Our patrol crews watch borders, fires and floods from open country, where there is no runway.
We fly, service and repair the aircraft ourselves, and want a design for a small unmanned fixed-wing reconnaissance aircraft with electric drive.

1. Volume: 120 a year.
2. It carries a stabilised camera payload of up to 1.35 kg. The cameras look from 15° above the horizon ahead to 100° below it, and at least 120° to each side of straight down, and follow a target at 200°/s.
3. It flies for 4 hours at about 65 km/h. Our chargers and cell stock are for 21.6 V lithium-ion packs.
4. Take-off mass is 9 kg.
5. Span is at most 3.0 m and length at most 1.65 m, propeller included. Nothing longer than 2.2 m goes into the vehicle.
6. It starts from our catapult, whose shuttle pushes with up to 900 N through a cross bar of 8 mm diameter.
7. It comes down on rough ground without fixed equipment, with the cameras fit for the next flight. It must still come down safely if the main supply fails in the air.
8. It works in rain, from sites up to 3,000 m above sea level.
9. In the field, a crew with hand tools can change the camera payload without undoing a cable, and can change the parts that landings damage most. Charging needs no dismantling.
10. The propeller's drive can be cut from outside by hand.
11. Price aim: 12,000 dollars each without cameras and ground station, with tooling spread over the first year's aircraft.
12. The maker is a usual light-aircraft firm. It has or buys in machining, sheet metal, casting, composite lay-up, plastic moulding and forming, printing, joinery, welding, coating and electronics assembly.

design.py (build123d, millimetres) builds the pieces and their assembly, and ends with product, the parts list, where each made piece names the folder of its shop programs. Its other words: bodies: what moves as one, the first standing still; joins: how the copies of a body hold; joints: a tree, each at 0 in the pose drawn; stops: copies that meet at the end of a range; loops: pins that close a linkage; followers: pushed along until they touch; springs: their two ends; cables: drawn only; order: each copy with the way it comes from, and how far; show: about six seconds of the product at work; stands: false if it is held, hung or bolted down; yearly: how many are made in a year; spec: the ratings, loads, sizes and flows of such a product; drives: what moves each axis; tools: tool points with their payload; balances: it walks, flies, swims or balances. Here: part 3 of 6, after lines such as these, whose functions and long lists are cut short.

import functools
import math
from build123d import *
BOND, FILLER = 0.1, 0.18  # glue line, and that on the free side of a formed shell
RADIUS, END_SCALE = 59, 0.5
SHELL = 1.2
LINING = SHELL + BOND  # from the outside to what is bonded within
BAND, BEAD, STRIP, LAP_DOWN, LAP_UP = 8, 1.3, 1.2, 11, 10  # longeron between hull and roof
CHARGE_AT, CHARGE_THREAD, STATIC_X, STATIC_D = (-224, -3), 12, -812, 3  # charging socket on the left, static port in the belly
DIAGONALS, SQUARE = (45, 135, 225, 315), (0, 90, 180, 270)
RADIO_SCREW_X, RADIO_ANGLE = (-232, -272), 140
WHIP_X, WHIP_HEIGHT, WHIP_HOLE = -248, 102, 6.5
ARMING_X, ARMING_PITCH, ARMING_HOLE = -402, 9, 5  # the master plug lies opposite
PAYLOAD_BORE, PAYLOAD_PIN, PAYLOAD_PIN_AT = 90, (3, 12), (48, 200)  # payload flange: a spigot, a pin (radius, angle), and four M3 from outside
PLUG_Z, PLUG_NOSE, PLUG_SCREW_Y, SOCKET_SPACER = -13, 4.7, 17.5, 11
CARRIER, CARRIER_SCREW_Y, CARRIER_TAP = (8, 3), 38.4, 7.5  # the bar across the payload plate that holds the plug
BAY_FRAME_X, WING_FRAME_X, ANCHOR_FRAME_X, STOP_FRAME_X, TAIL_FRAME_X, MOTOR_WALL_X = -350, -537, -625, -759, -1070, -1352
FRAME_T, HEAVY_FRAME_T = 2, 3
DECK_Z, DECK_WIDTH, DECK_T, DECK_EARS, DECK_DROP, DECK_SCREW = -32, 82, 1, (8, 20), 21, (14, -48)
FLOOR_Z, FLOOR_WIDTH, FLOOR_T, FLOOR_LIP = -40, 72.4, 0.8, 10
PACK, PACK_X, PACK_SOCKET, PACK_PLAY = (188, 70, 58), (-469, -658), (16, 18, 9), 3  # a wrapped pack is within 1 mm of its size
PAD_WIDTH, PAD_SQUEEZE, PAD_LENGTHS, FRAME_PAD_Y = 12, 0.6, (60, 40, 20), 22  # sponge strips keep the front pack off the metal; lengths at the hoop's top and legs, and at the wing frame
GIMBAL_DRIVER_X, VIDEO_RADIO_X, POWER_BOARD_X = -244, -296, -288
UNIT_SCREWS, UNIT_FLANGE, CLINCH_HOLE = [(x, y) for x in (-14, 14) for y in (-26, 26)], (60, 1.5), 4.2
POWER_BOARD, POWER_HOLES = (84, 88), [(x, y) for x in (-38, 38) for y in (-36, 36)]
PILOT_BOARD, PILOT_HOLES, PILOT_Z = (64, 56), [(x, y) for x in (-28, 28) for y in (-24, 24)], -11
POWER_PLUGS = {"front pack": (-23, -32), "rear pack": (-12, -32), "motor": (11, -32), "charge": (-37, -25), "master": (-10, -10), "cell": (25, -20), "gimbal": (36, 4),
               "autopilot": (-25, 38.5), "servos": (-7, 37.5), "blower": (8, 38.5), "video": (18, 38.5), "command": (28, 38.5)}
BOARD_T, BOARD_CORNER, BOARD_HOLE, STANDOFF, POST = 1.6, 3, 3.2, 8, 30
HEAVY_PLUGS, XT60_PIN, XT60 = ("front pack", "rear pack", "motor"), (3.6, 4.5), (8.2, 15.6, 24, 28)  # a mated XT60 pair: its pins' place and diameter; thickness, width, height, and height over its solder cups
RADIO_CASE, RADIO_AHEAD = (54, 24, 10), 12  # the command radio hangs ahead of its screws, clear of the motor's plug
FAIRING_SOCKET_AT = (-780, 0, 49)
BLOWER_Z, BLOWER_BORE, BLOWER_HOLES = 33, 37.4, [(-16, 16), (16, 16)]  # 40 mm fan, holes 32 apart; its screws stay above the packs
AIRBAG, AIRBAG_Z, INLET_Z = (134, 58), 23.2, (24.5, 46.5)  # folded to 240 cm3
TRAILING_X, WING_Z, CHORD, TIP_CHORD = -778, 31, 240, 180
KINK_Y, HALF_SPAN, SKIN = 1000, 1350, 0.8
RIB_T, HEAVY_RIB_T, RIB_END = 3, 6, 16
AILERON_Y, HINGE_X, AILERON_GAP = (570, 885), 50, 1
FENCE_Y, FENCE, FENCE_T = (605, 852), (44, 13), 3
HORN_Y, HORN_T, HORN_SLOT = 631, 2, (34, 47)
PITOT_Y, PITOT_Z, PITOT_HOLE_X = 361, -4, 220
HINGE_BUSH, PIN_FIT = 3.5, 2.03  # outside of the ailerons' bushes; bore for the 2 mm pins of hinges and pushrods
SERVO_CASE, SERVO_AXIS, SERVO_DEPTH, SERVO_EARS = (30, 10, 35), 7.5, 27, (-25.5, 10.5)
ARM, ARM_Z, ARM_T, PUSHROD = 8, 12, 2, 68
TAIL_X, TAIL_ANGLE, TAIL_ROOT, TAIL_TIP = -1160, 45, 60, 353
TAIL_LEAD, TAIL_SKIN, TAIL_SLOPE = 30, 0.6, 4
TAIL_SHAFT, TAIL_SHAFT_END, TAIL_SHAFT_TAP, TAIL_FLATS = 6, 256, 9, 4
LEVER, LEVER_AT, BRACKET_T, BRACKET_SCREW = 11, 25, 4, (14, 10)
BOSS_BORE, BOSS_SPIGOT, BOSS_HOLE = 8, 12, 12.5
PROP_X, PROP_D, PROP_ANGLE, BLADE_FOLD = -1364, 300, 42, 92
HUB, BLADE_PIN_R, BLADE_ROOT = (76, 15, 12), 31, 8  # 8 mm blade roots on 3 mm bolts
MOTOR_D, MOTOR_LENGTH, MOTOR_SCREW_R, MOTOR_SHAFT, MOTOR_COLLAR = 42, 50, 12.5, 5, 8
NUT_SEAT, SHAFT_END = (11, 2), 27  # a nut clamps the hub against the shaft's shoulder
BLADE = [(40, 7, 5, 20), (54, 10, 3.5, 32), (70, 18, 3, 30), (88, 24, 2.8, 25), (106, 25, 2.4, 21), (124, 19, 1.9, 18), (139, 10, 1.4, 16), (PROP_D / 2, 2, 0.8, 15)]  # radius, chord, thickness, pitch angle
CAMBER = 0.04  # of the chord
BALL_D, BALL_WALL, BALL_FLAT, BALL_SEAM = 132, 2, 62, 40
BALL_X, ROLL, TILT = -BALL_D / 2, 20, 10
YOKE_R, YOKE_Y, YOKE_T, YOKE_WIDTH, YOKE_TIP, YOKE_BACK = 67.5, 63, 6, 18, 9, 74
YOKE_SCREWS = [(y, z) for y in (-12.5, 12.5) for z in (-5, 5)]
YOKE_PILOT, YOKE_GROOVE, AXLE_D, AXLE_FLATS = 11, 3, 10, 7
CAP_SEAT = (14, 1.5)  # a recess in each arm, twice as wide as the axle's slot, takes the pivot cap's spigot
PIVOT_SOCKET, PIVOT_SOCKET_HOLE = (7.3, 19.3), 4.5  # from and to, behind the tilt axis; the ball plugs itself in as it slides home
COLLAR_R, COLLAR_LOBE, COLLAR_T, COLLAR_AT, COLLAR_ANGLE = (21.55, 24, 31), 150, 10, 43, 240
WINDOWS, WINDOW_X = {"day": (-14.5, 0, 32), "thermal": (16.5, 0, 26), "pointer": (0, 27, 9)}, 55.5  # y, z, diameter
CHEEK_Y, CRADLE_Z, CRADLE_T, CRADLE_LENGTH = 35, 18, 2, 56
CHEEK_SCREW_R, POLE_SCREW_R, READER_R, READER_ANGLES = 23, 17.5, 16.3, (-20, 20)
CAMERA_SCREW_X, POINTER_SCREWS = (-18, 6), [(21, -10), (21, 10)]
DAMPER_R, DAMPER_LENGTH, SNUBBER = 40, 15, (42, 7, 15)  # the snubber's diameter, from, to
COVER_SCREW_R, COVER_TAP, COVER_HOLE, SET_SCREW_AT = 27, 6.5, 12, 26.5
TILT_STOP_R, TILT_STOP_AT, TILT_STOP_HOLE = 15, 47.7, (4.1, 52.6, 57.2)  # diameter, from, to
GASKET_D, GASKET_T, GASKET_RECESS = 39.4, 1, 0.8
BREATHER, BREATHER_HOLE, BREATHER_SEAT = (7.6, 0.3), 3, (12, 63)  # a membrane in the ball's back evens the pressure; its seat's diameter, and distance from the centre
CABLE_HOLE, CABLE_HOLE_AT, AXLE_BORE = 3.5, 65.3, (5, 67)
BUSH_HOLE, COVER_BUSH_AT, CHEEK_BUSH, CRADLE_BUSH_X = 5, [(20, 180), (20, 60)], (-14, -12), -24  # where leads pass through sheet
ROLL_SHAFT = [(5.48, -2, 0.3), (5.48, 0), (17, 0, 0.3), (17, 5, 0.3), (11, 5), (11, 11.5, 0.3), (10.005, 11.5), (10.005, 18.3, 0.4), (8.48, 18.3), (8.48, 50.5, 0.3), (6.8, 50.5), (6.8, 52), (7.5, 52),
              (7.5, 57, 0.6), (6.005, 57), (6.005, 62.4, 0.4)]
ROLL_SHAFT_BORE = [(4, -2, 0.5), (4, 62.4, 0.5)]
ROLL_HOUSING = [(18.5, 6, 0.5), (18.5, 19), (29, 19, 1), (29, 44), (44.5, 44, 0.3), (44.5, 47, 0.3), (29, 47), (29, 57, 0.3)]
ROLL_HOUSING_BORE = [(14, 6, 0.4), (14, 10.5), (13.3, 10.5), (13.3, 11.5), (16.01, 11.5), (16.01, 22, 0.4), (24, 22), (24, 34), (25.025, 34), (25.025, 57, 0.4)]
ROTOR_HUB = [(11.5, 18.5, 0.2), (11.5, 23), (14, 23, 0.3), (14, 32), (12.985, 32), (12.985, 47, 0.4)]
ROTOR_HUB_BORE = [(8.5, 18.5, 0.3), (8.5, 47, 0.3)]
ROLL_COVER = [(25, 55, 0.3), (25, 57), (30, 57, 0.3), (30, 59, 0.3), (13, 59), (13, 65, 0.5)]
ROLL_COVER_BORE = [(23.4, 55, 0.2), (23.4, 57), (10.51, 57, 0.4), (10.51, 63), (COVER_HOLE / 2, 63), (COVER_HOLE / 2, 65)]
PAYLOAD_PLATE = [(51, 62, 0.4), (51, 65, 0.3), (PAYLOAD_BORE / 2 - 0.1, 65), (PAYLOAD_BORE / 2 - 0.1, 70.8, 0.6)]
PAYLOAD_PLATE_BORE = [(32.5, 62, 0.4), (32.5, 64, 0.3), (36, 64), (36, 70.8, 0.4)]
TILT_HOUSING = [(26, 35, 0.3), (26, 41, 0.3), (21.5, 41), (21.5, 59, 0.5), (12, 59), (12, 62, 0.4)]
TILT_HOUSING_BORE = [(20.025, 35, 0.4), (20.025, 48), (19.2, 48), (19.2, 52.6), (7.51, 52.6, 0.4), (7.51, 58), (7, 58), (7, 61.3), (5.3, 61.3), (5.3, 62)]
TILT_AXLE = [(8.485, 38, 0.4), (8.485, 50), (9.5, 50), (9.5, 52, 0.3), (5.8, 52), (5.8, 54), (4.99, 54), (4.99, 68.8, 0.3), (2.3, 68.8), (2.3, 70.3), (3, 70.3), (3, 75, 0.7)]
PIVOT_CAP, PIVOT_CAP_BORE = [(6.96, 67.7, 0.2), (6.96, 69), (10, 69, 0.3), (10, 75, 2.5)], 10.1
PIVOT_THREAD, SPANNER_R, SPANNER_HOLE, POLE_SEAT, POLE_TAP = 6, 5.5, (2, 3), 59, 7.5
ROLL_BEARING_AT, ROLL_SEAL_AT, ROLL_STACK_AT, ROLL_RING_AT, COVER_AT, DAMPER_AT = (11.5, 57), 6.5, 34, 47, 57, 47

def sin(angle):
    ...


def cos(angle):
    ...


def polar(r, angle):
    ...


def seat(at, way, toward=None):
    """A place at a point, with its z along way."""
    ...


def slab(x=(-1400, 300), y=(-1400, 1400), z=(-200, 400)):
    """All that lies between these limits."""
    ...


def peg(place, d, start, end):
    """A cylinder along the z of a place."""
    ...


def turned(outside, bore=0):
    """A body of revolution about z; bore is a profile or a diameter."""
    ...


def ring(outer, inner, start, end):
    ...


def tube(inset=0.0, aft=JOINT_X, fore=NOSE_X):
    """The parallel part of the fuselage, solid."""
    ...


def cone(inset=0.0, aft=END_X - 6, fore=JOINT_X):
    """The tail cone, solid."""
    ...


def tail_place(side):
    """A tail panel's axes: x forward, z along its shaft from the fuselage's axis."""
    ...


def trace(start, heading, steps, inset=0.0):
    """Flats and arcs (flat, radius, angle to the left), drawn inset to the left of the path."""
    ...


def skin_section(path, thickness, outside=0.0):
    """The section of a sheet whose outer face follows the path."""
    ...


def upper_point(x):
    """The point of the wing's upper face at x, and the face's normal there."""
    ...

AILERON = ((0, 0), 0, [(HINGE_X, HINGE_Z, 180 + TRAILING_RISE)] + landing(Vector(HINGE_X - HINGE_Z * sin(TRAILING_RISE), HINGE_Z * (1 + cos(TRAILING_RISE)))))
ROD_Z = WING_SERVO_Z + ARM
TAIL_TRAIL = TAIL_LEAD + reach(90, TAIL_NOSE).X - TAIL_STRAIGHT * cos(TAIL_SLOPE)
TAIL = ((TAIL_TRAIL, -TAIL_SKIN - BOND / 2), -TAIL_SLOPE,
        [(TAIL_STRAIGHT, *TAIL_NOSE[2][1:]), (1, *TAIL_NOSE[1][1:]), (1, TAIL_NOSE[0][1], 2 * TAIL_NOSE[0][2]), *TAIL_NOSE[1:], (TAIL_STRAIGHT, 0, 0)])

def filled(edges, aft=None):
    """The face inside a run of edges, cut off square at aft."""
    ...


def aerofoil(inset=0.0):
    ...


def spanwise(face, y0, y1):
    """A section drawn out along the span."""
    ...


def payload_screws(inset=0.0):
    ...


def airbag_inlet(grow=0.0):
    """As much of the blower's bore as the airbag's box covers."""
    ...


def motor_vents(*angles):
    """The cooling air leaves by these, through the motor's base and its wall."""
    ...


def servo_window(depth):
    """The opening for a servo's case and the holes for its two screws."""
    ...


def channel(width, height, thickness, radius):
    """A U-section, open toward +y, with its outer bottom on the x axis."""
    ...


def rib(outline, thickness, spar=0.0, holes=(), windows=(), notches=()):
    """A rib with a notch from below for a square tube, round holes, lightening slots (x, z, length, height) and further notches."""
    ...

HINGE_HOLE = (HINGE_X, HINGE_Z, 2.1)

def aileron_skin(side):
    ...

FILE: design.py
def make_right_aileron():
    return aileron_skin(-1)


def make_aileron_rib():
    return rib(filled(trace(*AILERON, SKIN + BOND), RIB_END + 2), RIB_T, 0, [(*HINGE_HOLE[:2], HINGE_BUSH + BOND)])


def make_aileron_horn():
    aft, fore = HORN_SLOT[0] + 0.2, HORN_SLOT[1] - 0.2
    top = upper_point(HINGE_X + 2)[0][1] + 0.2
    with BuildPart() as horn:
        with BuildSketch():
            Polygon((aft, SKIN + BOND), (fore, SKIN + BOND), (fore, top), (HINGE_X + 2, top), (HINGE_X + 2.8, ROD_Z), (HINGE_X - 1.5, ROD_Z + 2.3), (aft, 8), align=None)
            with Locations((HINGE_X, ROD_Z)):
                Circle(2.8)
                Circle(PIN_FIT / 2, mode=Mode.SUBTRACT)
        extrude(amount=HORN_T)
    return horn.part


def make_aileron_fence():
    length, height = FENCE
    foot = [(x, upper_point(x)[0][1] + BOND) for x in (7.5, length)]
    with BuildPart() as fence:
        with BuildSketch() as sketch:
            Polygon((0, foot[0][1]), *foot, (length, foot[1][1] + 1), (0, 2 * SKIN + height), align=None)
            fillet(sketch.vertices().sort_by(Axis.Y)[-1], 1)
        extrude(amount=FENCE_T)
    return fence.part


PITOT = seat((CHORD, 0, PITOT_Z), (1, 0, 0))


def make_pitot_pod():
    with BuildPart() as pod:
        with BuildSketch(Plane.XY.offset(PITOT_Z)):
            with BuildLine():
                flank = Spline((CHORD + 21, 2.5), (CHORD + 13, 7), (CHORD, 10), (CHORD - 18, 8.5), (CHORD - 34, 3))
                Polyline(flank @ 1, (CHORD - 34, 0), (CHORD + 21, 0), flank @ 0)
            make_face()
        revolve(axis=Axis((0, 0, PITOT_Z), (1, 0, 0)))
        add(spanwise(aerofoil(-BOND), -20, 20), mode=Mode.SUBTRACT)
        add(peg(PITOT, PITOT_D + BOND, -8, 25), mode=Mode.SUBTRACT)
        add(slab((PITOT_HOLE_X - 3, CHORD - 7), (-2.5, 2.5), (PITOT_Z - 2.5, 3)), mode=Mode.SUBTRACT)
    return pod.part


PITOT_D, PITOT_TUBE = 3, (-10, 33)


def make_pitot_tube():
    return ring(PITOT_D, PITOT_D - 1, *PITOT_TUBE)


# ---------------------------------------------------------------- tail pieces

def make_tail_skin():
    with BuildPart() as skin:
        extrude(skin_section(TAIL, TAIL_SKIN), amount=TAIL_TIP - TAIL_ROOT, dir=(0, 0, 1))
    return skin.part


def tail_core():
    return filled(trace(*TAIL, TAIL_SKIN + BOND), TAIL_TRAIL + 12)


def make_tail_rib():
    return rib(tail_core(), RIB_T, 0, [(0, 0, TAIL_SHAFT + BOND)])


def make_tail_cap():
    return rib(tail_core(), RIB_T)


def make_tail_shaft():
    with BuildPart() as shaft:
        add(ring(TAIL_SHAFT, 0, LEVER_AT + 0.2, TAIL_SHAFT_END))
        add([slab((side * TAIL_FLATS / 2, side * 5), z=(0, LEVER_AT + ARM_T)) for side in (1, -1)], mode=Mode.SUBTRACT)
        add(peg(Pos(), 2.5, LEVER_AT, LEVER_AT + TAIL_SHAFT_TAP), mode=Mode.SUBTRACT)
    return shaft.part


LEVER_HOLE = (TAIL_FLATS + 0.02, TAIL_SHAFT + 0.02)


def make_tail_lever():  # its screw alone clamps it on both shoulders of the shaft, which comes out with the panel
    with BuildPart() as lever:
        with BuildSketch():
            Circle(6)
            with Locations((0, LEVER)):
                Circle(2.8)
            lean = math.degrees(math.asin((6 - 2.8) / LEVER))
            (x0, y0), (x1, y1) = polar(6, lean), polar(2.8, lean)
            Polygon((x0, y0), (x1, LEVER + y1), (-x1, LEVER + y1), (-x0, y0), align=None)
            Rectangle(*LEVER_HOLE, mode=Mode.SUBTRACT)
            with Locations((0, LEVER)):
                Circle(PIN_FIT / 2, mode=Mode.SUBTRACT)
        extrude(amount=ARM_T)
    return lever.part


BUSH_FLANGE, BOSS_FRONT = 1, 14
BOSS_ENDS = (LEVER_AT + ARM_T + BUSH_FLANGE + 0.2, TAIL_ROOT - BUSH_FLANGE)


def tail_boss(side):
    """The fixed root stub that takes the shaft's two bushes; in the panel's axes."""
    inner, outer = BOSS_ENDS
    with BuildPart() as boss:
        with BuildSketch(Plane.XY.offset(28)):
            Polygon((BOSS_FRONT, 7), (-20, 7), (TAIL_TRAIL - 5, 1.5), (TAIL_TRAIL - 5, -1.5), (-20, -7), (BOSS_FRONT, -7), align=None)
        extrude(amount=outer - 28)
        with BuildSketch(Plane.XY.offset(28)):
            Polygon((-10, 5), (-20, 5), (-68, 1.3), (-68, -1.3), (-20, -5), (-10, -5), align=None)
        extrude(amount=outer - 30, mode=Mode.SUBTRACT)
        add(tail_place(1).inverse() * cone(-FILLER), mode=Mode.SUBTRACT)
        add(peg(Pos(), BOSS_SPIGOT, inner, outer - 1))
        add(peg(Pos(), BOSS_BORE + 0.04, 0, 70), mode=Mode.SUBTRACT)
        if side < 0:
            mirror(about=Plane.XZ, mode=Mode.REPLACE)
    return boss.part


def tail_fairing(side):
    """The round fairing ahead of a panel, on its flange; in the panel's axes."""
    to_panel = tail_place(1).inverse()
    with BuildPart() as fairing:
        with BuildSketch(Plane.XY.offset(30)):
            with Locations((58, 0)):
                Ellipse(31, 11.5)
            with Locations((43, 0)):
                Rectangle(30, 23)
        extrude(amount=30)
        with BuildSketch(Plane.XY.offset(44)):
            with BuildLine():
                crown = Spline((28, 12.5), (55, 12.3), (78, 9.5), (90, 2.5))
                Polyline(crown @ 1, (90, 0), (28, 0), crown @ 0)
            make_face()
        revolve(axis=Axis((0, 0, 44), (1, 0, 0)), mode=Mode.INTERSECT)
        with BuildPart(mode=Mode.PRIVATE) as flange:
            with BuildSketch(Plane.XY.offset(28)):
                with Locations((53, 0)):
                    SlotOverall(88, 27)
            extrude(amount=30)
            add(to_panel * cone(-1.2) & slab(x=(BOSS_FRONT + 0.3, 100)), mode=Mode.INTERSECT)
        add(flange.part)
        add(to_panel * cone(-FILLER), mode=Mode.SUBTRACT)
        if side < 0:
            mirror(about=Plane.XZ, mode=Mode.REPLACE)
    return fairing.part


def make_left_tail_fairing():
    return tail_fairing(1)


def make_right_tail_fairing():
    return tail_fairing(-1)


def make_left_tail_boss():
    return tail_boss(1)


def make_right_tail_boss():
    return tail_boss(-1)


SERVO_SEAT = LEVER_AT + ARM_T / 2 - ARM_Z


def tail_servo_place(side):
    return tail_place(side) * Pos(PUSHROD, side * (LEVER + ARM), SERVO_SEAT)


def bracket_inserts():
    return [seat((TAIL_FRAME_X, side * BRACKET_SCREW[0], BRACKET_SCREW[1]), (1, 0, 0)) for side in (1, -1)]


def make_servo_bracket():  # holds both tail servos behind the tail frame
    aft, fore = (TAIL_X + PUSHROD + x for x in (SERVO_EARS[0] - 5, SERVO_EARS[1] + 5))
    with BuildPart() as bracket:
        for side in (1, -1):
            add(tail_place(side) * slab((aft - TAIL_X, fore - TAIL_X), (-side * SERVO_SEAT, side * (LEVER + ARM + 8)), (SERVO_SEAT - BRACKET_T, SERVO_SEAT)))
        with BuildSketch(Plane.YZ.offset(fore)):
            with Locations((0, BRACKET_SCREW[1] - 2.5)):
                RectangleRounded(2 * BRACKET_SCREW[0] + 12, 18, 4)
        extrude(amount=TAIL_FRAME_X - fore)
        for side in (1, -1):
            add([tail_servo_place(side) * tool for tool in servo_window(BRACKET_T)], mode=Mode.SUBTRACT)
        add([peg(place, 4, -6, 1) for place in bracket_inserts()], mode=Mode.SUBTRACT)
    return bracket.part


def make_tail_bridge():  # ties the two bosses together under the roof
    with BuildPart() as bridge:
        add(slab((TAIL_X - 9, TAIL_X + 9), (-22, 22), (27, 50)))
        add([peg(tail_place(side), 18, 31.5, 50) for side in (1, -1)])
        add(cone(LINING) & slab(z=(22.5, 50)), mode=Mode.INTERSECT)
        add([peg(tail_place(side), BOSS_SPIGOT + 2 * BOND, 0, 50) for side in (1, -1)], mode=Mode.SUBTRACT)
    return bridge.part


# ---------------------------------------------------------------- propeller hub

BLADE_SLOT_R = BLADE_PIN_R - 5.2  # the slot's inner end, which stops the folded blade
HUB_WEB = HUB[2] / 2 - BLADE_ROOT / 2


def blade_slots():
    with BuildSketch() as sketch:
        with PolarLocations(BLADE_SLOT_R, 2):
            RectangleRounded(18, BLADE_ROOT + 0.2, 1.6, align=(Align.MIN, Align.CENTER))
    return sketch.sketch


def make_propeller_hub():
    """z points aft; the web ahead of each root takes the blade's thrust."""
    length, width, height = HUB
    with BuildPart() as hub:
        with BuildSketch():
            RectangleRounded(length, width, 3)
        extrude(amount=height / 2, both=True)
        extrude(Pos(0, 0, HUB_WEB - height / 2) * blade_slots(), amount=height, mode=Mode.SUBTRACT)
        with Locations((0, 0, height / 2)):
            CounterBoreHole(MOTOR_SHAFT / 2 + 0.01, NUT_SEAT[0] / 2, NUT_SEAT[1])
        add([peg(seat((side * BLADE_PIN_R, 0, 0), (0, 1, 0)), 3.1, -width, width) for side in (1, -1)], mode=Mode.SUBTRACT)
        add(peg(seat((0, 0, 0), (0, 1, 0)), 4, 0, width), mode=Mode.SUBTRACT)
    return hub.part


# ---------------------------------------------------------------- camera ball

def yoke_inside(depth=0.0):
    """The room between the yoke's arms, grown by depth."""
    with BuildSketch() as sketch:
        Circle(YOKE_R + depth)
        Rectangle(200, 2 * (YOKE_Y + depth), mode=Mode.INTERSECT)
        with Locations((0, 0)):
            Rectangle(100, 2 * (YOKE_Y + depth), align=(Align.MIN, Align.CENTER))
        fillet(sketch.vertices().filter_by(lambda v: v.X < -10 and abs(v.Y) > 50), 12)
    return sketch.face()


def yoke_outline():
    with BuildSketch() as sketch:
        add(yoke_inside(YOKE_T))
        with Locations((-YOKE_BACK, 0)):
            Rectangle(10, 36, align=(Align.MIN, Align.CENTER))
        fillet(sketch.vertices().filter_by(lambda v: -YOKE_BACK + 0.1 < v.X < -60 and 10 < abs(v.Y) < 25), 3.2)
        add(yoke_inside(), mode=Mode.SUBTRACT)
        with Locations((YOKE_TIP, 0)):
            Rectangle(200, 200, align=(Align.MIN, Align.CENTER), mode=Mode.SUBTRACT)
    return sketch.face()


YOKE_SCREW_SEAT = -68.5


def make_yoke():
    with BuildPart() as yoke:
        extrude(yoke_outline(), amount=YOKE_WIDTH / 2, both=True)
        extrude(yoke_inside(YOKE_GROOVE), amount=YOKE_GROOVE / 2, both=True, mode=Mode.SUBTRACT)  # cable way
        add(slab((-AXLE_D / 2, 20), (-80, 80), (-AXLE_FLATS / 2 - 0.05, AXLE_FLATS / 2 + 0.05)), mode=Mode.SUBTRACT)
        add([peg(pole(side), CAP_SEAT[0], YOKE_Y + YOKE_T - CAP_SEAT[1], 80) for side in (1, -1)], mode=Mode.SUBTRACT)
        add([peg(pole(side) * radial(180, CABLE_HOLE_AT), PIVOT_SOCKET_HOLE, 0, PIVOT_SOCKET[1]) for side in (1, -1)], mode=Mode.SUBTRACT)
        add(peg(Plane.YZ.location, YOKE_PILOT, -80, -60), mode=Mode.SUBTRACT)
        add([peg(seat((0, y, z), (1, 0, 0)), d, start, -60) for y, z in YOKE_SCREWS for d, start in ((2.9, -80), (5, YOKE_SCREW_SEAT))], mode=Mode.SUBTRACT)
    return yoke.part


def make_roll_shaft():
    with BuildPart() as shaft:
        add(turned(ROLL_SHAFT, ROLL_SHAFT_BORE))
        add([peg(Pos(y, z, 0), 2.5, 0, 5) for y, z in YOKE_SCREWS], mode=Mode.SUBTRACT)
    return shaft.part


def radial(angle, at):
    return seat((0, 0, at), (cos(angle), sin(angle), 0))


STOP_HOLE = radial(270 - ROLL, SET_SCREW_AT) * Pos(0, 0, ROLL_HOUSING[-1][0])  # lets the key reach the hub's set screw, then takes the stop screw


def make_roll_housing():
    with BuildPart() as housing:
        add(turned(ROLL_HOUSING, ROLL_HOUSING_BORE))
        add([peg(Pos(*polar(DAMPER_R, a)), 4.3, 43, 48) for a in SQUARE], mode=Mode.SUBTRACT)
        add([peg(Pos(*polar(COVER_SCREW_R, a)), 2, COVER_AT - COVER_TAP, COVER_AT) for a in DIAGONALS], mode=Mode.SUBTRACT)
        add(peg(STOP_HOLE, 4, -8, 1), mode=Mode.SUBTRACT)
    return housing.part


def make_rotor_hub():
    with BuildPart() as hub:
        add(turned(ROTOR_HUB, ROTOR_HUB_BORE))
        add([peg(radial(angle, SET_SCREW_AT), d, 0, 15) for angle, d in ((270, 3), (90 - ROLL, 3.1))], mode=Mode.SUBTRACT)
    return hub.part


COVER_HOLES = [*((*polar(COVER_SCREW_R, a), 2.2) for a in DIAGONALS), *((*polar(READER_R, a), 2.2) for a in READER_ANGLES), *((*polar(*at), BUSH_HOLE) for at in COVER_BUSH_AT)]


def make_roll_cover():
    """The motor's end shield: its spigot centres the rear bearing."""
    with BuildPart() as cover:
        add(turned(ROLL_COVER, ROLL_COVER_BORE))
        add([peg(Pos(x, y), d, COVER_AT, COVER_AT + FRAME_T) for x, y, d in COVER_HOLES], mode=Mode.SUBTRACT)
    return cover.part


SNUBBER_BORE = 2 * (ROLL_HOUSING[0][0] + BOND)


def make_snubber():  # in a hard landing this meets the shoulder's sleeve, and the turning flange stays clear
    return ring(SNUBBER[0], SNUBBER_BORE, *SNUBBER[1:])


NECK_AXES = seat((BALL_X - YOKE_BACK, 0, 0), (-1, 0, 0), (0, -1, 0))


def payload_taps():
    """Where the four radial screws enter the spigot."""
    places = [NECK_AXES.inverse() * place for place in payload_screws()]
    return [place * Pos(0, 0, PAYLOAD_BORE / 2 - math.hypot(place.position.X, place.position.Y)) for place in places]


PLATE_PIN = polar(PAYLOAD_PIN_AT[0], 180 - PAYLOAD_PIN_AT[1])
CARRIER_TAPS = [Pos(side * CARRIER_SCREW_Y, PLUG_Z, PAYLOAD_PLATE[-1][1]) for side in (1, -1)]


def make_payload_plate():
    with BuildPart() as plate:
        add(turned(PAYLOAD_PLATE, PAYLOAD_PLATE_BORE))
        with PolarLocations(DAMPER_R, 4):
            Hole(2, depth=100)
        with Locations(PLATE_PIN):
            Hole(1.55, depth=100)
        add([peg(place, 2.5, -CARRIER_TAP, 0) for place in CARRIER_TAPS], mode=Mode.SUBTRACT)
        add([peg(place, 3, -11, 1) for place in payload_taps()], mode=Mode.SUBTRACT)
    return plate.part


def make_plug_carrier():
    width, thickness = CARRIER
    with BuildPart() as carrier:
        with BuildSketch():
            SlotCenterToCenter(2 * CARRIER_SCREW_Y, width)
        extrude(amount=thickness)
        for y, d in ((CARRIER_SCREW_Y, 2.7), (PLUG_SCREW_Y, 2.5)):
            with GridLocations(2 * y, 0, 2, 1):
                Hole(d / 2)
    return carrier.part


COLLAR_SCREW = Pos(COLLAR_R[2], 0, COLLAR_T / 2) * Rot(0, 90, 0)


def make_balance_collar():
    bore, rim, lobe = COLLAR_R
    with BuildPart() as collar:
        with BuildSketch() as sketch:
            Circle(lobe)
            Polygon((0, 0), *(polar(2 * lobe, k * COLLAR_LOBE / 2) for k in (-1, 0, 1)), align=None, mode=Mode.INTERSECT)
            Circle(rim)
            fillet(sketch.vertices(), 3.2)
            Circle(bore, mode=Mode.SUBTRACT)
        extrude(amount=COLLAR_T)
        add(peg(COLLAR_SCREW, 3, bore - lobe - 1, 1), mode=Mode.SUBTRACT)
    return collar.part


def make_tilt_housing():
    with BuildPart() as housing:
        add(turned(TILT_HOUSING, TILT_HOUSING_BORE))
        add([peg(Pos(*polar(CHEEK_SCREW_R, a - 45)), 2.5, 34, 41) for a in DIAGONALS], mode=Mode.SUBTRACT)
        add([peg(Pos(*polar(POLE_SCREW_R, a)), 2, POLE_SEAT - POLE_TAP, POLE_SEAT) for a in DIAGONALS], mode=Mode.SUBTRACT)
        add(peg(Pos(-TILT_STOP_R, 0, 0), *TILT_STOP_HOLE), mode=Mode.SUBTRACT)
    return housing.part


def make_pole_gasket():  # seals the housing's boss and its four screws
    with BuildPart() as gasket:
        with BuildSketch():
            Circle(GASKET_D / 2)
            Circle(TILT_HOUSING[-1][0], mode=Mode.SUBTRACT)
            with PolarLocations(POLE_SCREW_R, 4, 45):
                Circle(1.1, mode=Mode.SUBTRACT)
        extrude(amount=GASKET_T)
    return gasket.part


def drill_point(d):
    return d / 2 / math.tan(math.radians(59))


def make_tilt_axle():
    d, end = AXLE_BORE
    with BuildPart() as axle:
        add(turned(TILT_AXLE))
        add(turned([(d / 2, 37), (d / 2, end), (0.01, end + drill_point(d))]), mode=Mode.SUBTRACT)
        add([slab(y=(side * AXLE_FLATS / 2, side * 10), z=(YOKE_Y, 80)) for side in (1, -1)], mode=Mode.SUBTRACT)
        add([peg(radial(180, CABLE_HOLE_AT), CABLE_HOLE, 0, 6), peg(radial(0, TILT_STOP_AT), TILT_STOP_HOLE[0], 0, 10)], mode=Mode.SUBTRACT)
    return axle.part


def make_pivot_cap():
    """A round nut that clamps an axle in the yoke, at 1.5 N m; its spigot keeps the axle from leaving the slot."""
    with BuildPart() as cap:
        add(turned(PIVOT_CAP, PIVOT_THREAD))
        add(peg(Pos(), PIVOT_CAP_BORE, YOKE_Y, YOKE_Y + YOKE_T), mode=Mode.SUBTRACT)
        add([peg(Pos(side * SPANNER_R, 0, PIVOT_CAP[-1][1]), SPANNER_HOLE[0], -SPANNER_HOLE[1], 1) for side in (1, -1)], mode=Mode.SUBTRACT)
    return cap.part


CHEEK_SCREWS = [polar(CHEEK_SCREW_R, a) for a in (0, 180, 270)]
CRADLE_HOLES = [*((x, WINDOWS[camera][0], 2.9) for camera in ("day", "thermal") for x in CAMERA_SCREW_X), (CRADLE_BUSH_X, 0, BUSH_HOLE)]


def cheek_outline():
    """One cheek of the cradle, about the tilt axis, up to the plate."""
    with BuildSketch() as sketch:
        Circle(CRADLE_LENGTH / 2)
        Rectangle(CRADLE_LENGTH, CRADLE_LENGTH / 2, align=(Align.CENTER, Align.MIN))
        with Locations((-4, 0)):
            SlotOverall(22, 12, mode=Mode.SUBTRACT)
        with Locations(*CHEEK_SCREWS):
            Circle(1.45, mode=Mode.SUBTRACT)
        with Locations(*(polar(READER_R, 270 + a) for a in READER_ANGLES)):
            Circle(1.1, mode=Mode.SUBTRACT)
        with Locations(CHEEK_BUSH):
            Circle(BUSH_HOLE / 2, mode=Mode.SUBTRACT)
    return sketch.face()


def make_camera_cradle():
    top, half = CRADLE_Z + CRADLE_T, CRADLE_LENGTH / 2
    with BuildPart() as cradle:
        with BuildSketch(Plane.YZ):
            add(Pos(0, top) * Rot(0, 0, 180) * channel(2 * CHEEK_Y, top + half, CRADLE_T, CRADLE_T))
        extrude(amount=half, both=True)
        add(spanwise(cheek_outline(), -40, 40), mode=Mode.INTERSECT)
        add([peg(Pos(x, y, 0), d, CRADLE_Z - 1, top + 1) for x, y, d in CRADLE_HOLES + [(x, y, 2) for x, y in POINTER_SCREWS]], mode=Mode.SUBTRACT)
    return cradle.part


SEAM_R, SEAL_AT, POLE_WALL = 48.5, BALL_SEAM - 3, 3
BALL_BACK = seat((0, 0, 0), (-1, 0, 0))


def pole(side):
    """Along the tilt axis, outward."""
    return seat((0, 0, 0), (0, side, 0), (1, 0, 0))


def ball_shell():
    """The whole shell, with a flat, a hole, a gasket's recess and four countersinks at each pivot."""
    r = BALL_D / 2
    with BuildPart() as shell:
        for radius, flat, mode in ((r, BALL_FLAT, Mode.ADD), (r - BALL_WALL, BALL_FLAT - POLE_WALL, Mode.SUBTRACT)):
            rim = math.sqrt(radius**2 - flat**2)
            with BuildSketch(Plane.YZ):
                with BuildLine():
                    arc = ThreePointArc((-flat, -rim), (0, -radius), (flat, -rim))
                    Polyline(arc @ 1, (flat, 0), (-flat, 0), arc @ 0)
                make_face()
            revolve(axis=Axis.Y, mode=mode)
        add([peg(pole(1), 24.3, -r, r), peg(pole(1), GASKET_D + 0.8, -POLE_SEAT - GASKET_RECESS, POLE_SEAT + GASKET_RECESS)], mode=Mode.SUBTRACT)
        for side in (1, -1):
            with Locations(*(pole(side) * Pos(*polar(POLE_SCREW_R, a), BALL_FLAT) for a in DIAGONALS)):
                CounterSinkHole(1.15, 2.25, depth=POLE_WALL + 1, counter_sink_angle=90)
    return shell.part


def make_ball_shell():
    inside = BALL_D / 2 - 1
    with BuildPart() as shell:
        add(ball_shell())
        add(slab(y=(BALL_SEAM, 80)), mode=Mode.SUBTRACT)
        add(pole(1) * turned([(55.4, BALL_SEAM - 6), (51.2, BALL_SEAM)], [(SEAM_R, BALL_SEAM - 6), (SEAM_R, BALL_SEAM, 0.6)]))
        for y, z, d in WINDOWS.values():
            add(peg(seat((0, y, z), (1, 0, 0)), d + 4, WINDOW_X - 2.5, 70) & Solid.make_sphere(inside))
        for y, z, d in WINDOWS.values():
            add([peg(seat((0, y, z), (1, 0, 0)), size, start, 70) for size, start in ((d, WINDOW_X), (d - 4, 45))], mode=Mode.SUBTRACT)
        add(peg(BALL_BACK, *BREATHER_SEAT, inside))
        add(peg(BALL_BACK, BREATHER_HOLE, 0, BALL_D), mode=Mode.SUBTRACT)
    return shell.part


def make_ball_cap():
    spigot = SEAM_R - 0.2
    with BuildPart() as cap:
        add(ball_shell())
        add(slab(y=(-80, BALL_SEAM + BOND)), mode=Mode.SUBTRACT)
        add(pole(1) * turned([(spigot, BALL_SEAM - 5.5, 0.5), (spigot, SEAL_AT - 1), (SEAM_R - 1.2, SEAL_AT - 1), (SEAM_R - 1.2, SEAL_AT + 1), (spigot, SEAL_AT + 1),
                              (spigot, BALL_SEAM + BOND), (51.2, BALL_SEAM + BOND), (46.5, BALL_SEAM + 5.5)], 91))
    return cap.part


# ---------------------------------------------------------------- circuit boards

def board(size, holes):
    with BuildPart() as card:
        with BuildSketch():
            RectangleRounded(*size, BOARD_CORNER)
            with Locations(*holes):
                Circle(BOARD_HOLE / 2, mode=Mode.SUBTRACT)
        extrude(amount=BOARD_T)
    return card.part


def make_power_board():
    with BuildPart() as card:
        add(board(POWER_BOARD, POWER_HOLES))
        with Locations(*(POWER_PLUGS[name] for name in HEAVY_PLUGS)), GridLocations(0, 2 * XT60_PIN[0], 1, 2):
            Hole(XT60_PIN[1] / 2)
    return card.part


def make_autopilot_board():
    return board(PILOT_BOARD, PILOT_HOLES)


# ---------------------------------------------------------------- standard parts

HEADS = {"ISO4762": {2: (3.8, 2), 2.5: (4.5, 2.5), 3: (5.5, 3), 4: (7, 4)}, "ISO7380": {2.5: (4.7, 1.4), 3: (5.7, 1.65), 4: (7.6, 2.2), 5: (9.5, 2.75)}, "TAPPING": {2.2: (4.2, 1.8)}}
KEYS = {2: 1.5, 2.2: 1.5, 2.5: 2, 3: 2.5, 4: 3, 5: 3}


@functools.cache
def screw(standard, d, length):
    with BuildPart() as piece:
        if standard == "ISO4026":
            add(turned([(d / 2, -length, 0.12 * d), (d / 2, 0)]))
            top = 0
        elif standard == "ISO10642":
            add(turned([(d / 2, -length, 0.1 * d), (d / 2, -0.62 * d), (1.12 * d, 0)]))
            top = 0
        else:
            head, top = HEADS[standard][d]
            crown = [(head / 2, top, 0.08 * d)] if standard == "ISO4762" else [(head / 2, 0.15 * top), (0.43 * head, 0.55 * top), (0.27 * head, top)]
            add(turned([(d / 2, -length, (0.4 if standard == "TAPPING" else 0.12) * d), (d / 2, 0), (head / 2, 0), *crown]))
        with BuildSketch(Plane.XY.offset(top)):
            RegularPolygon(KEYS[d] / 2 * (1 if standard == "ISO4762" else 0.7), 6, major_radius=False)
        extrude(amount=-0.4 * d, mode=Mode.SUBTRACT)
    return piece.part


@functools.cache
def hexagon(across, height, bore):
    with BuildPart() as nut:
        with BuildSketch():
            RegularPolygon(across / 2, 6, major_radius=False)
            Circle(bore / 2, mode=Mode.SUBTRACT)
        extrude(amount=height)
    return nut.part


def pin(d, length):
    return turned([(d / 2, 0, 0.1 * d), (d / 2, length, 0.1 * d)])


def make_bush():
    return turned([(BOSS_BORE / 2, -5, 0.5), (BOSS_BORE / 2, 0), (6, 0), (6, BUSH_FLANGE)], TAIL_SHAFT + 0.06)


def eased_ring(outer, inner, start, end):
    """A ring whose edges clear the radius at a turned shoulder."""
    return turned(*([(d / 2, start, 0.2), (d / 2, end, 0.2)] for d in (outer, inner)))


def bearing_rings(bore, outside, width):
    """Inner and outer ring; the outer is drawn with its shields and balls, which run in the inner's groove."""
    land, race = bore / 2 + 0.16 * (outside - bore), outside / 2 - 0.16 * (outside - bore)
    groove, (near, far) = land - 0.4, (0.3 * width, 0.7 * width)
    inner = turned([(land, 0), (land, near), (groove, near), (groove, far), (land, far), (land, width)], [(bore / 2, 0, 0.2), (bore / 2, width, 0.2)])
    balls = [(r + 0.05, z) for r, z in ((land, 0.3), (land, near + 0.05), (groove, near + 0.05), (groove, far - 0.05), (land, far - 0.05), (land, width - 0.3))]
    return inner, turned([(outside / 2, 0, 0.2), (outside / 2, width, 0.2)], [(race, 0), (race, 0.3), *balls, (race, width - 0.3), (race, width)])


def lip_seal(bore, outside, width):
    return turned([(outside / 2, 0, 0.3), (outside / 2, width, 0.3)], [(bore / 2 + 0.8, 0), (bore / 2 + 0.8, width - 1.5), (bore / 2, width - 0.6), (bore / 2, width - 0.2), (bore / 2 + 0.8, width)])


def torque_motor(outside, gap, bore, length, slots, poles):
    """Stator with its end windings, and rotor; the stack stands on z = 0."""
    stack, end = 8, (length - 8) / 2
    with BuildPart() as stator:
        add(eased_ring(outside, gap, 0, stack))
        with BuildPart():
            add(turned([(outside / 2 - 1.6, -end, 1), (outside / 2 - 1.6, stack + end, 1)], gap + 2.6))
            with Locations((0, 0, -end), (0, 0, stack + end)):
                with PolarLocations((outside + gap) / 4, slots):
                    Box(10, 0.8, 1.5 * end, mode=Mode.SUBTRACT)
    with BuildPart() as rotor:
        add(eased_ring(gap - 1, bore, -2, stack + 2))
        with PolarLocations(gap / 2, poles):
            Box(4, 0.5, 30, mode=Mode.SUBTRACT)
    return stator.part, rotor.part


def make_encoder_reader():
    with BuildPart() as reader:
        with BuildSketch():
            SlotArc(Edge.make_circle(READER_R, start_angle=-24, end_angle=24), 6.8)
        extrude(amount=10)
        add([peg(Pos(*polar(READER_R, a)), 2, 0, 5) for a in READER_ANGLES], mode=Mode.SUBTRACT)
    return reader.part


def make_lock_nut():  # KM2
    with BuildPart() as nut:
        add(turned([(12.5, 0, 1), (12.5, 5, 0.3)], 15))
        with PolarLocations(12.5, 4, 45):
            Box(4, 4, 12, mode=Mode.SUBTRACT)
    return nut.part


def make_damper():
    with BuildPart() as damper:
        add(turned([(7.5, 0), (7.5, 1.5), (7, DAMPER_LENGTH / 2), (7.5, DAMPER_LENGTH - 1.5), (7.5, DAMPER_LENGTH), (2, DAMPER_LENGTH), (2, DAMPER_LENGTH + 10, 0.4)]))
        add(peg(Pos(), 4, 0, 4), mode=Mode.SUBTRACT)
    return damper.part

def make_potting():
    """Closes the cable way of one arm of the yoke over its lead."""
    with BuildPart() as bead:
        with BuildSketch():
            add(yoke_inside(1))
            add(yoke_inside(), mode=Mode.SUBTRACT)
            with Locations((-PIVOT_SOCKET[1] - 0.2, 18)):
                Rectangle(100, 100, align=(Align.MAX, Align.MIN), mode=Mode.INTERSECT)
        extrude(amount=YOKE_GROOVE / 2, both=True)
    return bead.part


def make_pivot_plug():
    """Bonded in the axle's cross hole; z runs aft from the tilt axis."""
    face = PIVOT_SOCKET[0] - BOND
    return turned([((CABLE_HOLE - BOND) / 2, 2), ((CABLE_HOLE - BOND) / 2, face), (1.3, face), (1.3, face + 3, 0.4)])


def make_pivot_socket():
    start, end = PIVOT_SOCKET
    with BuildPart() as socket:
        add(ring(PIVOT_SOCKET_HOLE - BOND, 0, start, end))
        add(peg(Pos(), 2.58, start, start + 3.2), mode=Mode.SUBTRACT)  # the contacts grip
    return socket.part


def camera(width, height, lens):
    """A camera block that hangs by two tapped holes; x is its line of sight."""
    with BuildPart() as block:
        with BuildSketch(Plane.YZ.offset(-32)):
            RectangleRounded(width, height, 3)
        extrude(amount=48)
        add(slab((-23, 11), (-5, 5), (0, CRADLE_Z)))
        add(Plane.YZ.location * turned([(lens / 2 - 1.5, 16), (lens / 2 - 1.5, 26), (lens / 2, 28), (lens / 2, 42, 0.6)]))
        add(peg(Plane.YZ.location, lens - 5, 40, 43), mode=Mode.SUBTRACT)
        add([peg(Pos(x, 0, 0), 2.5, CRADLE_Z - 6, CRADLE_Z) for x in CAMERA_SCREW_X], mode=Mode.SUBTRACT)
    return block.part


def make_pointer():
    height = WINDOWS["pointer"][1] - CRADLE_Z - CRADLE_T
    with BuildPart() as pointer:
        add(slab((-4, 26), (-6.5, 6.5), (0, height + 5)))
        add(slab((17, 25), (-13, 13), (0, 1.5)))
        add(peg(seat((0, 0, height), (1, 0, 0)), 8, 26, 32))
        add([peg(Pos(x, y, 0), 2.2, 0, 2) for x, y in POINTER_SCREWS], mode=Mode.SUBTRACT)
    return pointer.part


def module(length, width, height, fins=0):
    """A boxed electronic unit that stands on z = 0, with cooling fins."""
    with BuildPart() as box:
        with BuildSketch():
            RectangleRounded(length, width, min(3, width / 4))
        extrude(amount=height)
        if fins:
            with Locations((0, 0, height)):
                with GridLocations(0, width / (fins + 1), 1, fins):
                    Box(length, width / (fins + 1) / 2, height * 0.6, mode=Mode.SUBTRACT)
    return box.part


def flanged_module(length, *sizes):
    with BuildPart() as box:
        add([module(length, *sizes), module(length, *UNIT_FLANGE)])
        with Locations(*UNIT_SCREWS):
            Hole(1.7)
    return box.part


def make_command_radio():
    half = (RADIO_SCREW_X[0] - RADIO_SCREW_X[1]) / 2
    with BuildPart() as radio:
        add(Pos(RADIO_AHEAD, 4, -3.5 - RADIO_CASE[2]) * module(*RADIO_CASE))
        add([slab((-half, 0), (-2.5, 2.5), (-5.2, -3.6)), *(peg(Pos(side * half, 0, 0), 5, -5.2, 0) for side in (1, -1))])
        add([peg(Pos(side * half, 0, 0), 2.5, -6.5, 0) for side in (1, -1)], mode=Mode.SUBTRACT)
    return radio.part


def make_servo_case():
    length, width, height = SERVO_CASE
    with BuildPart() as case:
        add(Pos(SERVO_AXIS - length / 2, 0, -SERVO_DEPTH) * module(length, width, height))
        add(Pos(sum(SERVO_EARS) / 2, 0, 0) * module(SERVO_EARS[1] - SERVO_EARS[0] + 6, width, 1.5))
        add([peg(Pos(x, 0, 0), 2.4, -1, 2) for x in SERVO_EARS], mode=Mode.SUBTRACT)
        add(peg(Pos(), 5.06, 0, 10), mode=Mode.SUBTRACT)
    return case.part


def servo_output(disc):
    """The splined output with its arm, or with a disc that has two M2 holes."""
    with BuildPart() as output:
        add(peg(Pos(), 5, 0.05, ARM_Z))
        with BuildSketch(Plane.XY.offset(ARM_Z - ARM_T / 2 - disc)):
            if disc:
                Circle(8.5)
                with Locations((0, 6), (0, -6)):
                    Circle(1, mode=Mode.SUBTRACT)
            else:
                Circle(3.6)
                with Locations((ARM / 2, 0)):
                    SlotCenterToCenter(ARM, 4.6)
                with Locations((ARM, 0)):
                    Circle(PIN_FIT / 2, mode=Mode.SUBTRACT)
        extrude(amount=ARM_T + disc)
    return output.part


CLEVIS, CLEVIS_LENGTH, ROD_START = 4.5, 14, 9


def make_clevis():
    with BuildPart() as clevis:
        with BuildSketch(Plane.XY.offset(-2.5)):
            with Locations((3, 0)):
                SlotCenterToCenter(6, CLEVIS)
        extrude(amount=5)
        add(peg(Plane.YZ.location, 4, 7, CLEVIS_LENGTH))
        add(slab((-3, 6.5), z=(-ARM_T / 2 - 0.1, ARM_T / 2 + 0.1)), mode=Mode.SUBTRACT)
        add([peg(Pos(), 2, -3, 0), peg(Pos(), 2.1, 0, 3), peg(Plane.YZ.location, 2, 7.5, CLEVIS_LENGTH)], mode=Mode.SUBTRACT)
    return clevis.part


def make_motor_stator():
    """z points aft from the mounting face."""
    with BuildPart() as stator:
        add(turned([(17, -MOTOR_LENGTH + 8), (17, -12), (8, -12), (8, -8), (MOTOR_D / 2, -8), (MOTOR_D / 2, 0, 2)], MOTOR_COLLAR + 0.06))
        extrude(motor_vents(0, 90, 180), amount=-8, mode=Mode.SUBTRACT)
        add(slab((-6.5, 6.5), (-27.5, -18), (-8, 0)))  # the leads' outlet
        with Locations((0, 0, -27)):
            with PolarLocations(16, 12):
                Box(6, 1.5, 30, mode=Mode.SUBTRACT)
        add([peg(Pos(*polar(MOTOR_SCREW_R, a)), 4, -7, 0) for a in DIAGONALS], mode=Mode.SUBTRACT)
    return stator.part


HUB_AT = MOTOR_WALL_X + HEAVY_FRAME_T - PROP_X  # from the motor's mounting face to the hub's middle


def make_motor_bell():
    shoulder, back = HUB_AT - HUB[2] / 2, -MOTOR_LENGTH + 7.95
    with BuildPart() as bell:
        add(turned([(MOTOR_D / 2, -MOTOR_LENGTH, 3), (MOTOR_D / 2, -9), (17.5, -9), (17.5, back), (MOTOR_COLLAR / 2, back), (MOTOR_COLLAR / 2, shoulder), (MOTOR_SHAFT / 2, shoulder), (MOTOR_SHAFT / 2, SHAFT_END, 0.5)]))
        add([peg(Pos(*polar(11, a)), 8, -MOTOR_LENGTH, -MOTOR_LENGTH + 8) for a in range(0, 360, 60)], mode=Mode.SUBTRACT)
        add(slab(y=(2, 3), z=(HUB_AT - 2.5, HUB_AT + 2.5)), mode=Mode.SUBTRACT)  # flat for the hub's set screw
    return bell.part


def make_propeller_nut():
    with BuildPart() as nut:
        add([hexagon(8, 4.7, MOTOR_SHAFT), turned([(3.75, 4.7), (3.75, 6.2, 0.55)], MOTOR_SHAFT)])
    return nut.part


def make_blade():
    """About its pin, which lies along y; x runs outward and z aft."""
    with BuildPart() as blade:
        with BuildSketch(Plane.XZ):
            Circle(BLADE_ROOT / 2)
            Rectangle(BLADE[0][0] - BLADE_PIN_R, BLADE_ROOT, align=(Align.MIN, Align.CENTER))
        extrude(amount=BLADE_ROOT / 2, both=True)
        for r, chord, thickness, pitch in BLADE:
            with BuildSketch(Plane.YZ.offset(r - BLADE_PIN_R).rotated((pitch, 0, 0))):
                with BuildLine():
                    Spline([(chord / 2 * cos(a), thickness / 2 * sin(a) - CAMBER * chord * sin(a) ** 2) for a in range(0, 360, 30)], periodic=True)
                make_face()
        loft()
        add(peg(pole(1), 3.1, -5, 5), mode=Mode.SUBTRACT)
    return blade.part


def make_whip():
    with BuildPart() as whip:
        add(turned([(3, -8, 0.4), (3, 0), (5, 0), (5, 3, 1), (3.6, 3), (3.2, 22), (1.3, WHIP_HEIGHT, 0.6)]))
    return whip.part


def make_battery_pack():
    (length, width, height), (long, wide, high) = PACK, PACK_SOCKET
    rear = -length / 2
    with BuildPart() as pack:
        with BuildSketch(Plane.YZ):
            RectangleRounded(width, height, 3, align=(Align.CENTER, Align.MIN))
        extrude(amount=length / 2, both=True)
        add(slab((rear + 2, rear + 2 + long), (-wide / 2, wide / 2), (height, height + high)))  # XT60 socket, mouth aft
        add(slab((rear, rear + 10), (-6, 6), (height + 1, height + high - 1)), mode=Mode.SUBTRACT)
        add([slab((-46, 30), (-7.5, 7.5), (height, height + 1.5)), slab((rear - 1, rear), (-7.5, 7.5), (12, height - 2))])  # webbing: a handle, and a loop to pull it aft
        add([slab((-36, 20), z=(height, height + 0.6)), slab((rear - 0.4, rear), z=(20, height - 8))], mode=Mode.SUBTRACT)
    return pack.part


def make_battery_plug():
    with BuildPart() as plug:
        add(slab((0, 8), (-6.02, 6.02), (-3.5, 3.5)))  # the contacts grip
        add(slab((-12, 0), (-8, 8), (-4, 4)))
    return plug.part


def pack_pad(length, gap, sheet=0):
    """A sponge strip whose round face leads the pack in; with a sheet's thickness, it clips over that edge."""
    width, height = PAD_WIDTH, gap + PAD_SQUEEZE
    with BuildPart() as pad:
        with BuildSketch(Plane.XZ):
            with BuildLine():
                face = ThreePointArc((-width / 2, 0), (0, -height), (width / 2, 0))
                Line(face @ 1, face @ 0)
            make_face()
            if sheet:
                Rectangle(sheet + 2, 4, align=(Align.CENTER, Align.MIN))
                Rectangle(sheet, 4, align=(Align.CENTER, Align.MIN), mode=Mode.SUBTRACT)
        extrude(amount=length / 2, both=True)
    return pad.part


def make_board_socket():
    thickness, width, *_ = XT60
    with BuildPart() as socket:
        add([module(thickness, width, 16), *(peg(Pos(0, side * XT60_PIN[0], 0), XT60_PIN[1] - 2 * BOND, -BOARD_T - 1, 0) for side in (1, -1))])
        add(slab((-3, 3), (-6.5, 6.5), (8, 16)), mode=Mode.SUBTRACT)
    return socket.part


def make_board_plug():
    thickness, width, height, cups = XT60
    with BuildPart() as plug:
        add(slab((-3.02, 3.02), (-6.5, 6.5), (8.5, 16)))  # the contacts grip
        add(Pos(0, 0, 16) * module(thickness, width, height - 16))
        add([peg(Pos(0, side * XT60_PIN[0], 0), XT60_PIN[1], height, cups) for side in (1, -1)])
    return plug.part


def make_battery_strap():
    """Round a pack and the floor under it; z = 0 is the floor's top."""
    lip, side = FLOOR_WIDTH / 2 + FLOOR_T, PACK[1] / 2
    with BuildPart() as strap:
        with BuildSketch(Plane.YZ):
            for t, mode in ((1, Mode.ADD), (0, Mode.SUBTRACT)):
                half = [(lip + t, -FLOOR_T - t), (lip + t, FLOOR_LIP), (side + t, FLOOR_LIP + 6), (side + t, PACK[2] + t)]
                with BuildSketch(mode=mode) as outline:
                    Polygon(*half, *((-y, z) for y, z in half[::-1]), align=None)
                    fillet(outline.vertices().group_by(Axis.Y)[-1], 3 + t)
                    fillet(outline.vertices().group_by(Axis.Y)[0], 2 * FLOOR_T + t)
        extrude(amount=10, both=True)
    return strap.part


def make_arming_socket():
    with BuildPart() as socket:
        with BuildSketch(Plane.XY.offset(-16)):
            SlotOverall(18, 8)
        extrude(amount=11.6)
        add([peg(Pos(k * ARMING_PITCH / 2, 0, 0), ARMING_HOLE - 0.05, -5, -0.5) for k in (1, -1)])
        add([peg(Pos(k * ARMING_PITCH / 2, 0, 0), 3.5, -12, 0) for k in (1, -1)], mode=Mode.SUBTRACT)
    return socket.part


def make_arming_plug():
    """Two fingers take it by its waist."""
    with BuildPart() as plug:
        with BuildSketch(Plane.XY.offset(BEAD - 0.5)):
            SlotOverall(16, 5)
        extrude(amount=4)
        with BuildSketch(Plane.XY.offset(BEAD + 3.5)):
            SlotOverall(21, 10)
        extrude(amount=2.5)
        fillet(plug.edges().group_by(Axis.Z)[-1], 1.5)
        add([peg(Pos(k * ARMING_PITCH / 2, 0, 0), 3.5, -10, 1) for k in (1, -1)])
    return plug.part


def make_charge_socket():
    """With its sealing cap on."""
    return turned([(CHARGE_THREAD / 2, -16, 0.6), (CHARGE_THREAD / 2, 0), (7.5, 0), (7.5, 5, 1)])


def make_static_port():
    return turned([(1.1, -8.3, 0.3), (1.1, -2.4), (3, -2.4), (3, -1.4), (STATIC_D / 2, -1.4), (STATIC_D / 2, 0)], 1)


def make_cable_clip():
    with BuildPart() as clip:
        add(Pos(0, 0, -7) * module(7, 6, 7))
        add([peg(Pos(), 2.5, -5.4, 0), slab((-1.5, 1.5), z=(-6.5, -5.6))], mode=Mode.SUBTRACT)
    return clip.part


def make_command_aerial():
    with BuildPart() as film:
        add(tube(LINING, -335, -225))
        add(tube(LINING + 0.5), mode=Mode.SUBTRACT)
        add(slab(y=(26, 37), z=(0, RADIUS)), mode=Mode.INTERSECT)
    return film.part


SOCKET_X, SOCKET_Z = GIMBAL_DRIVER_X + UNIT_SCREWS[-1][0], DECK_Z + UNIT_FLANGE[1] + SOCKET_SPACER
SOCKET_MOUTH, CARRIER_FACE = SOCKET_X + 7, BALL_X - YOKE_BACK - PAYLOAD_PLATE[-1][1] - CARRIER[1]


def make_payload_socket():
    """Its foot bridges the gimbal driver; its insert floats behind a funnel."""
    middle = PLUG_Z - SOCKET_Z
    with BuildPart() as socket:
        add([module(8, UNIT_FLANGE[0], 2), slab((-6, SOCKET_MOUTH - SOCKET_X), (-14.5, 14.5), (1.5, middle + 5))])
        with Locations(*((0, y) for _, y in UNIT_SCREWS[-2:])):
            Hole(1.7)
        for x, grow in ((0, 1.2), (-1.5, 0), (-PLUG_NOSE - 0.8, 0)):
            with BuildSketch(Plane.YZ.offset(SOCKET_MOUTH - SOCKET_X + x)):
                with Locations((0, middle)):
                    Rectangle(25 + 2 * grow, 6 + 2 * grow)
        loft(ruled=True, mode=Mode.SUBTRACT)
    return socket.part


def make_payload_plug():
    """z runs aft from its flange; the leads leave at the top."""
    reach = CARRIER_FACE - SOCKET_MOUTH
    with BuildPart() as plug:
        add([module(2 * PLUG_SCREW_Y + 7, 8, 1.5), module(28, 8, reach - 0.8)])
        add(slab((-12.52, 12.52), (-3, 3), (0, reach + PLUG_NOSE)))  # the contacts grip
        with GridLocations(2 * PLUG_SCREW_Y, 0, 2, 1):
            Hole(1.35)
    return plug.part


def make_wing_socket():
    with BuildPart() as socket:
        add(slab((-8, 8), (-9, 9), (0, 8)))
        add(slab((-8, -1), (-7.5, 7.5), (1.5, 6.5)), mode=Mode.SUBTRACT)
    return socket.part


def make_wing_plug():
    with BuildPart() as plug:
        add(slab((-8, -1), (-7.52, 7.52), (1.5, 6.5)))  # the contacts grip
        add(slab((-18, -8), (-9, 9), (0.5, 7.5)))
    return plug.part


def make_fairing_socket():
    """On a pad that follows the roof."""
    with BuildPart() as socket:
        add([make_wing_socket(), slab((-8, 8), (-9, 9), (8, 12))])
        add(Pos(FAIRING_SOCKET_AT).inverse() * tube(LINING), mode=Mode.INTERSECT)
    return socket.part


def skin_seal(hole):
    """A membrane grommet in the wing's skin, which its leads pierce."""
    r = (hole - BOND) / 2
    return turned([(r, -SKIN - 0.4), (r, 0.1), (r + 1, 0.1), (r + 1, 0.9)], hole - 2.5)


def make_blower():
    with BuildPart() as blower:
        add([module(40, 40, 3), Pos(0, 0, 25) * module(40, 40, 3), peg(Pos(), 39, 0, 28)])
        Hole(BLOWER_BORE / 2)
        with GridLocations(32, 32, 2, 2):
            Hole(1.75)
        add(peg(Pos(), 22, 0, 27))
        with Locations((0, 0, 6)):
            with PolarLocations(14.5, 5):
                Box(8.6, 1, 8, rotation=(30, 0, 0))
    return blower.part


def make_airbag():
    with BuildPart() as bag:
        with BuildSketch():
            RectangleRounded(*AIRBAG, 6)
        extrude(amount=RADIUS)
        add(Pos(0, 0, -AIRBAG_Z) * tube(SHELL + 1, -100, 100), mode=Mode.INTERSECT)
        extrude(Plane.YZ.offset(AIRBAG[0] / 2) * Pos(0, -AIRBAG_Z) * airbag_inlet(), amount=4, dir=(-1, 0, 0), mode=Mode.SUBTRACT)  # its mouth
    return bag.part
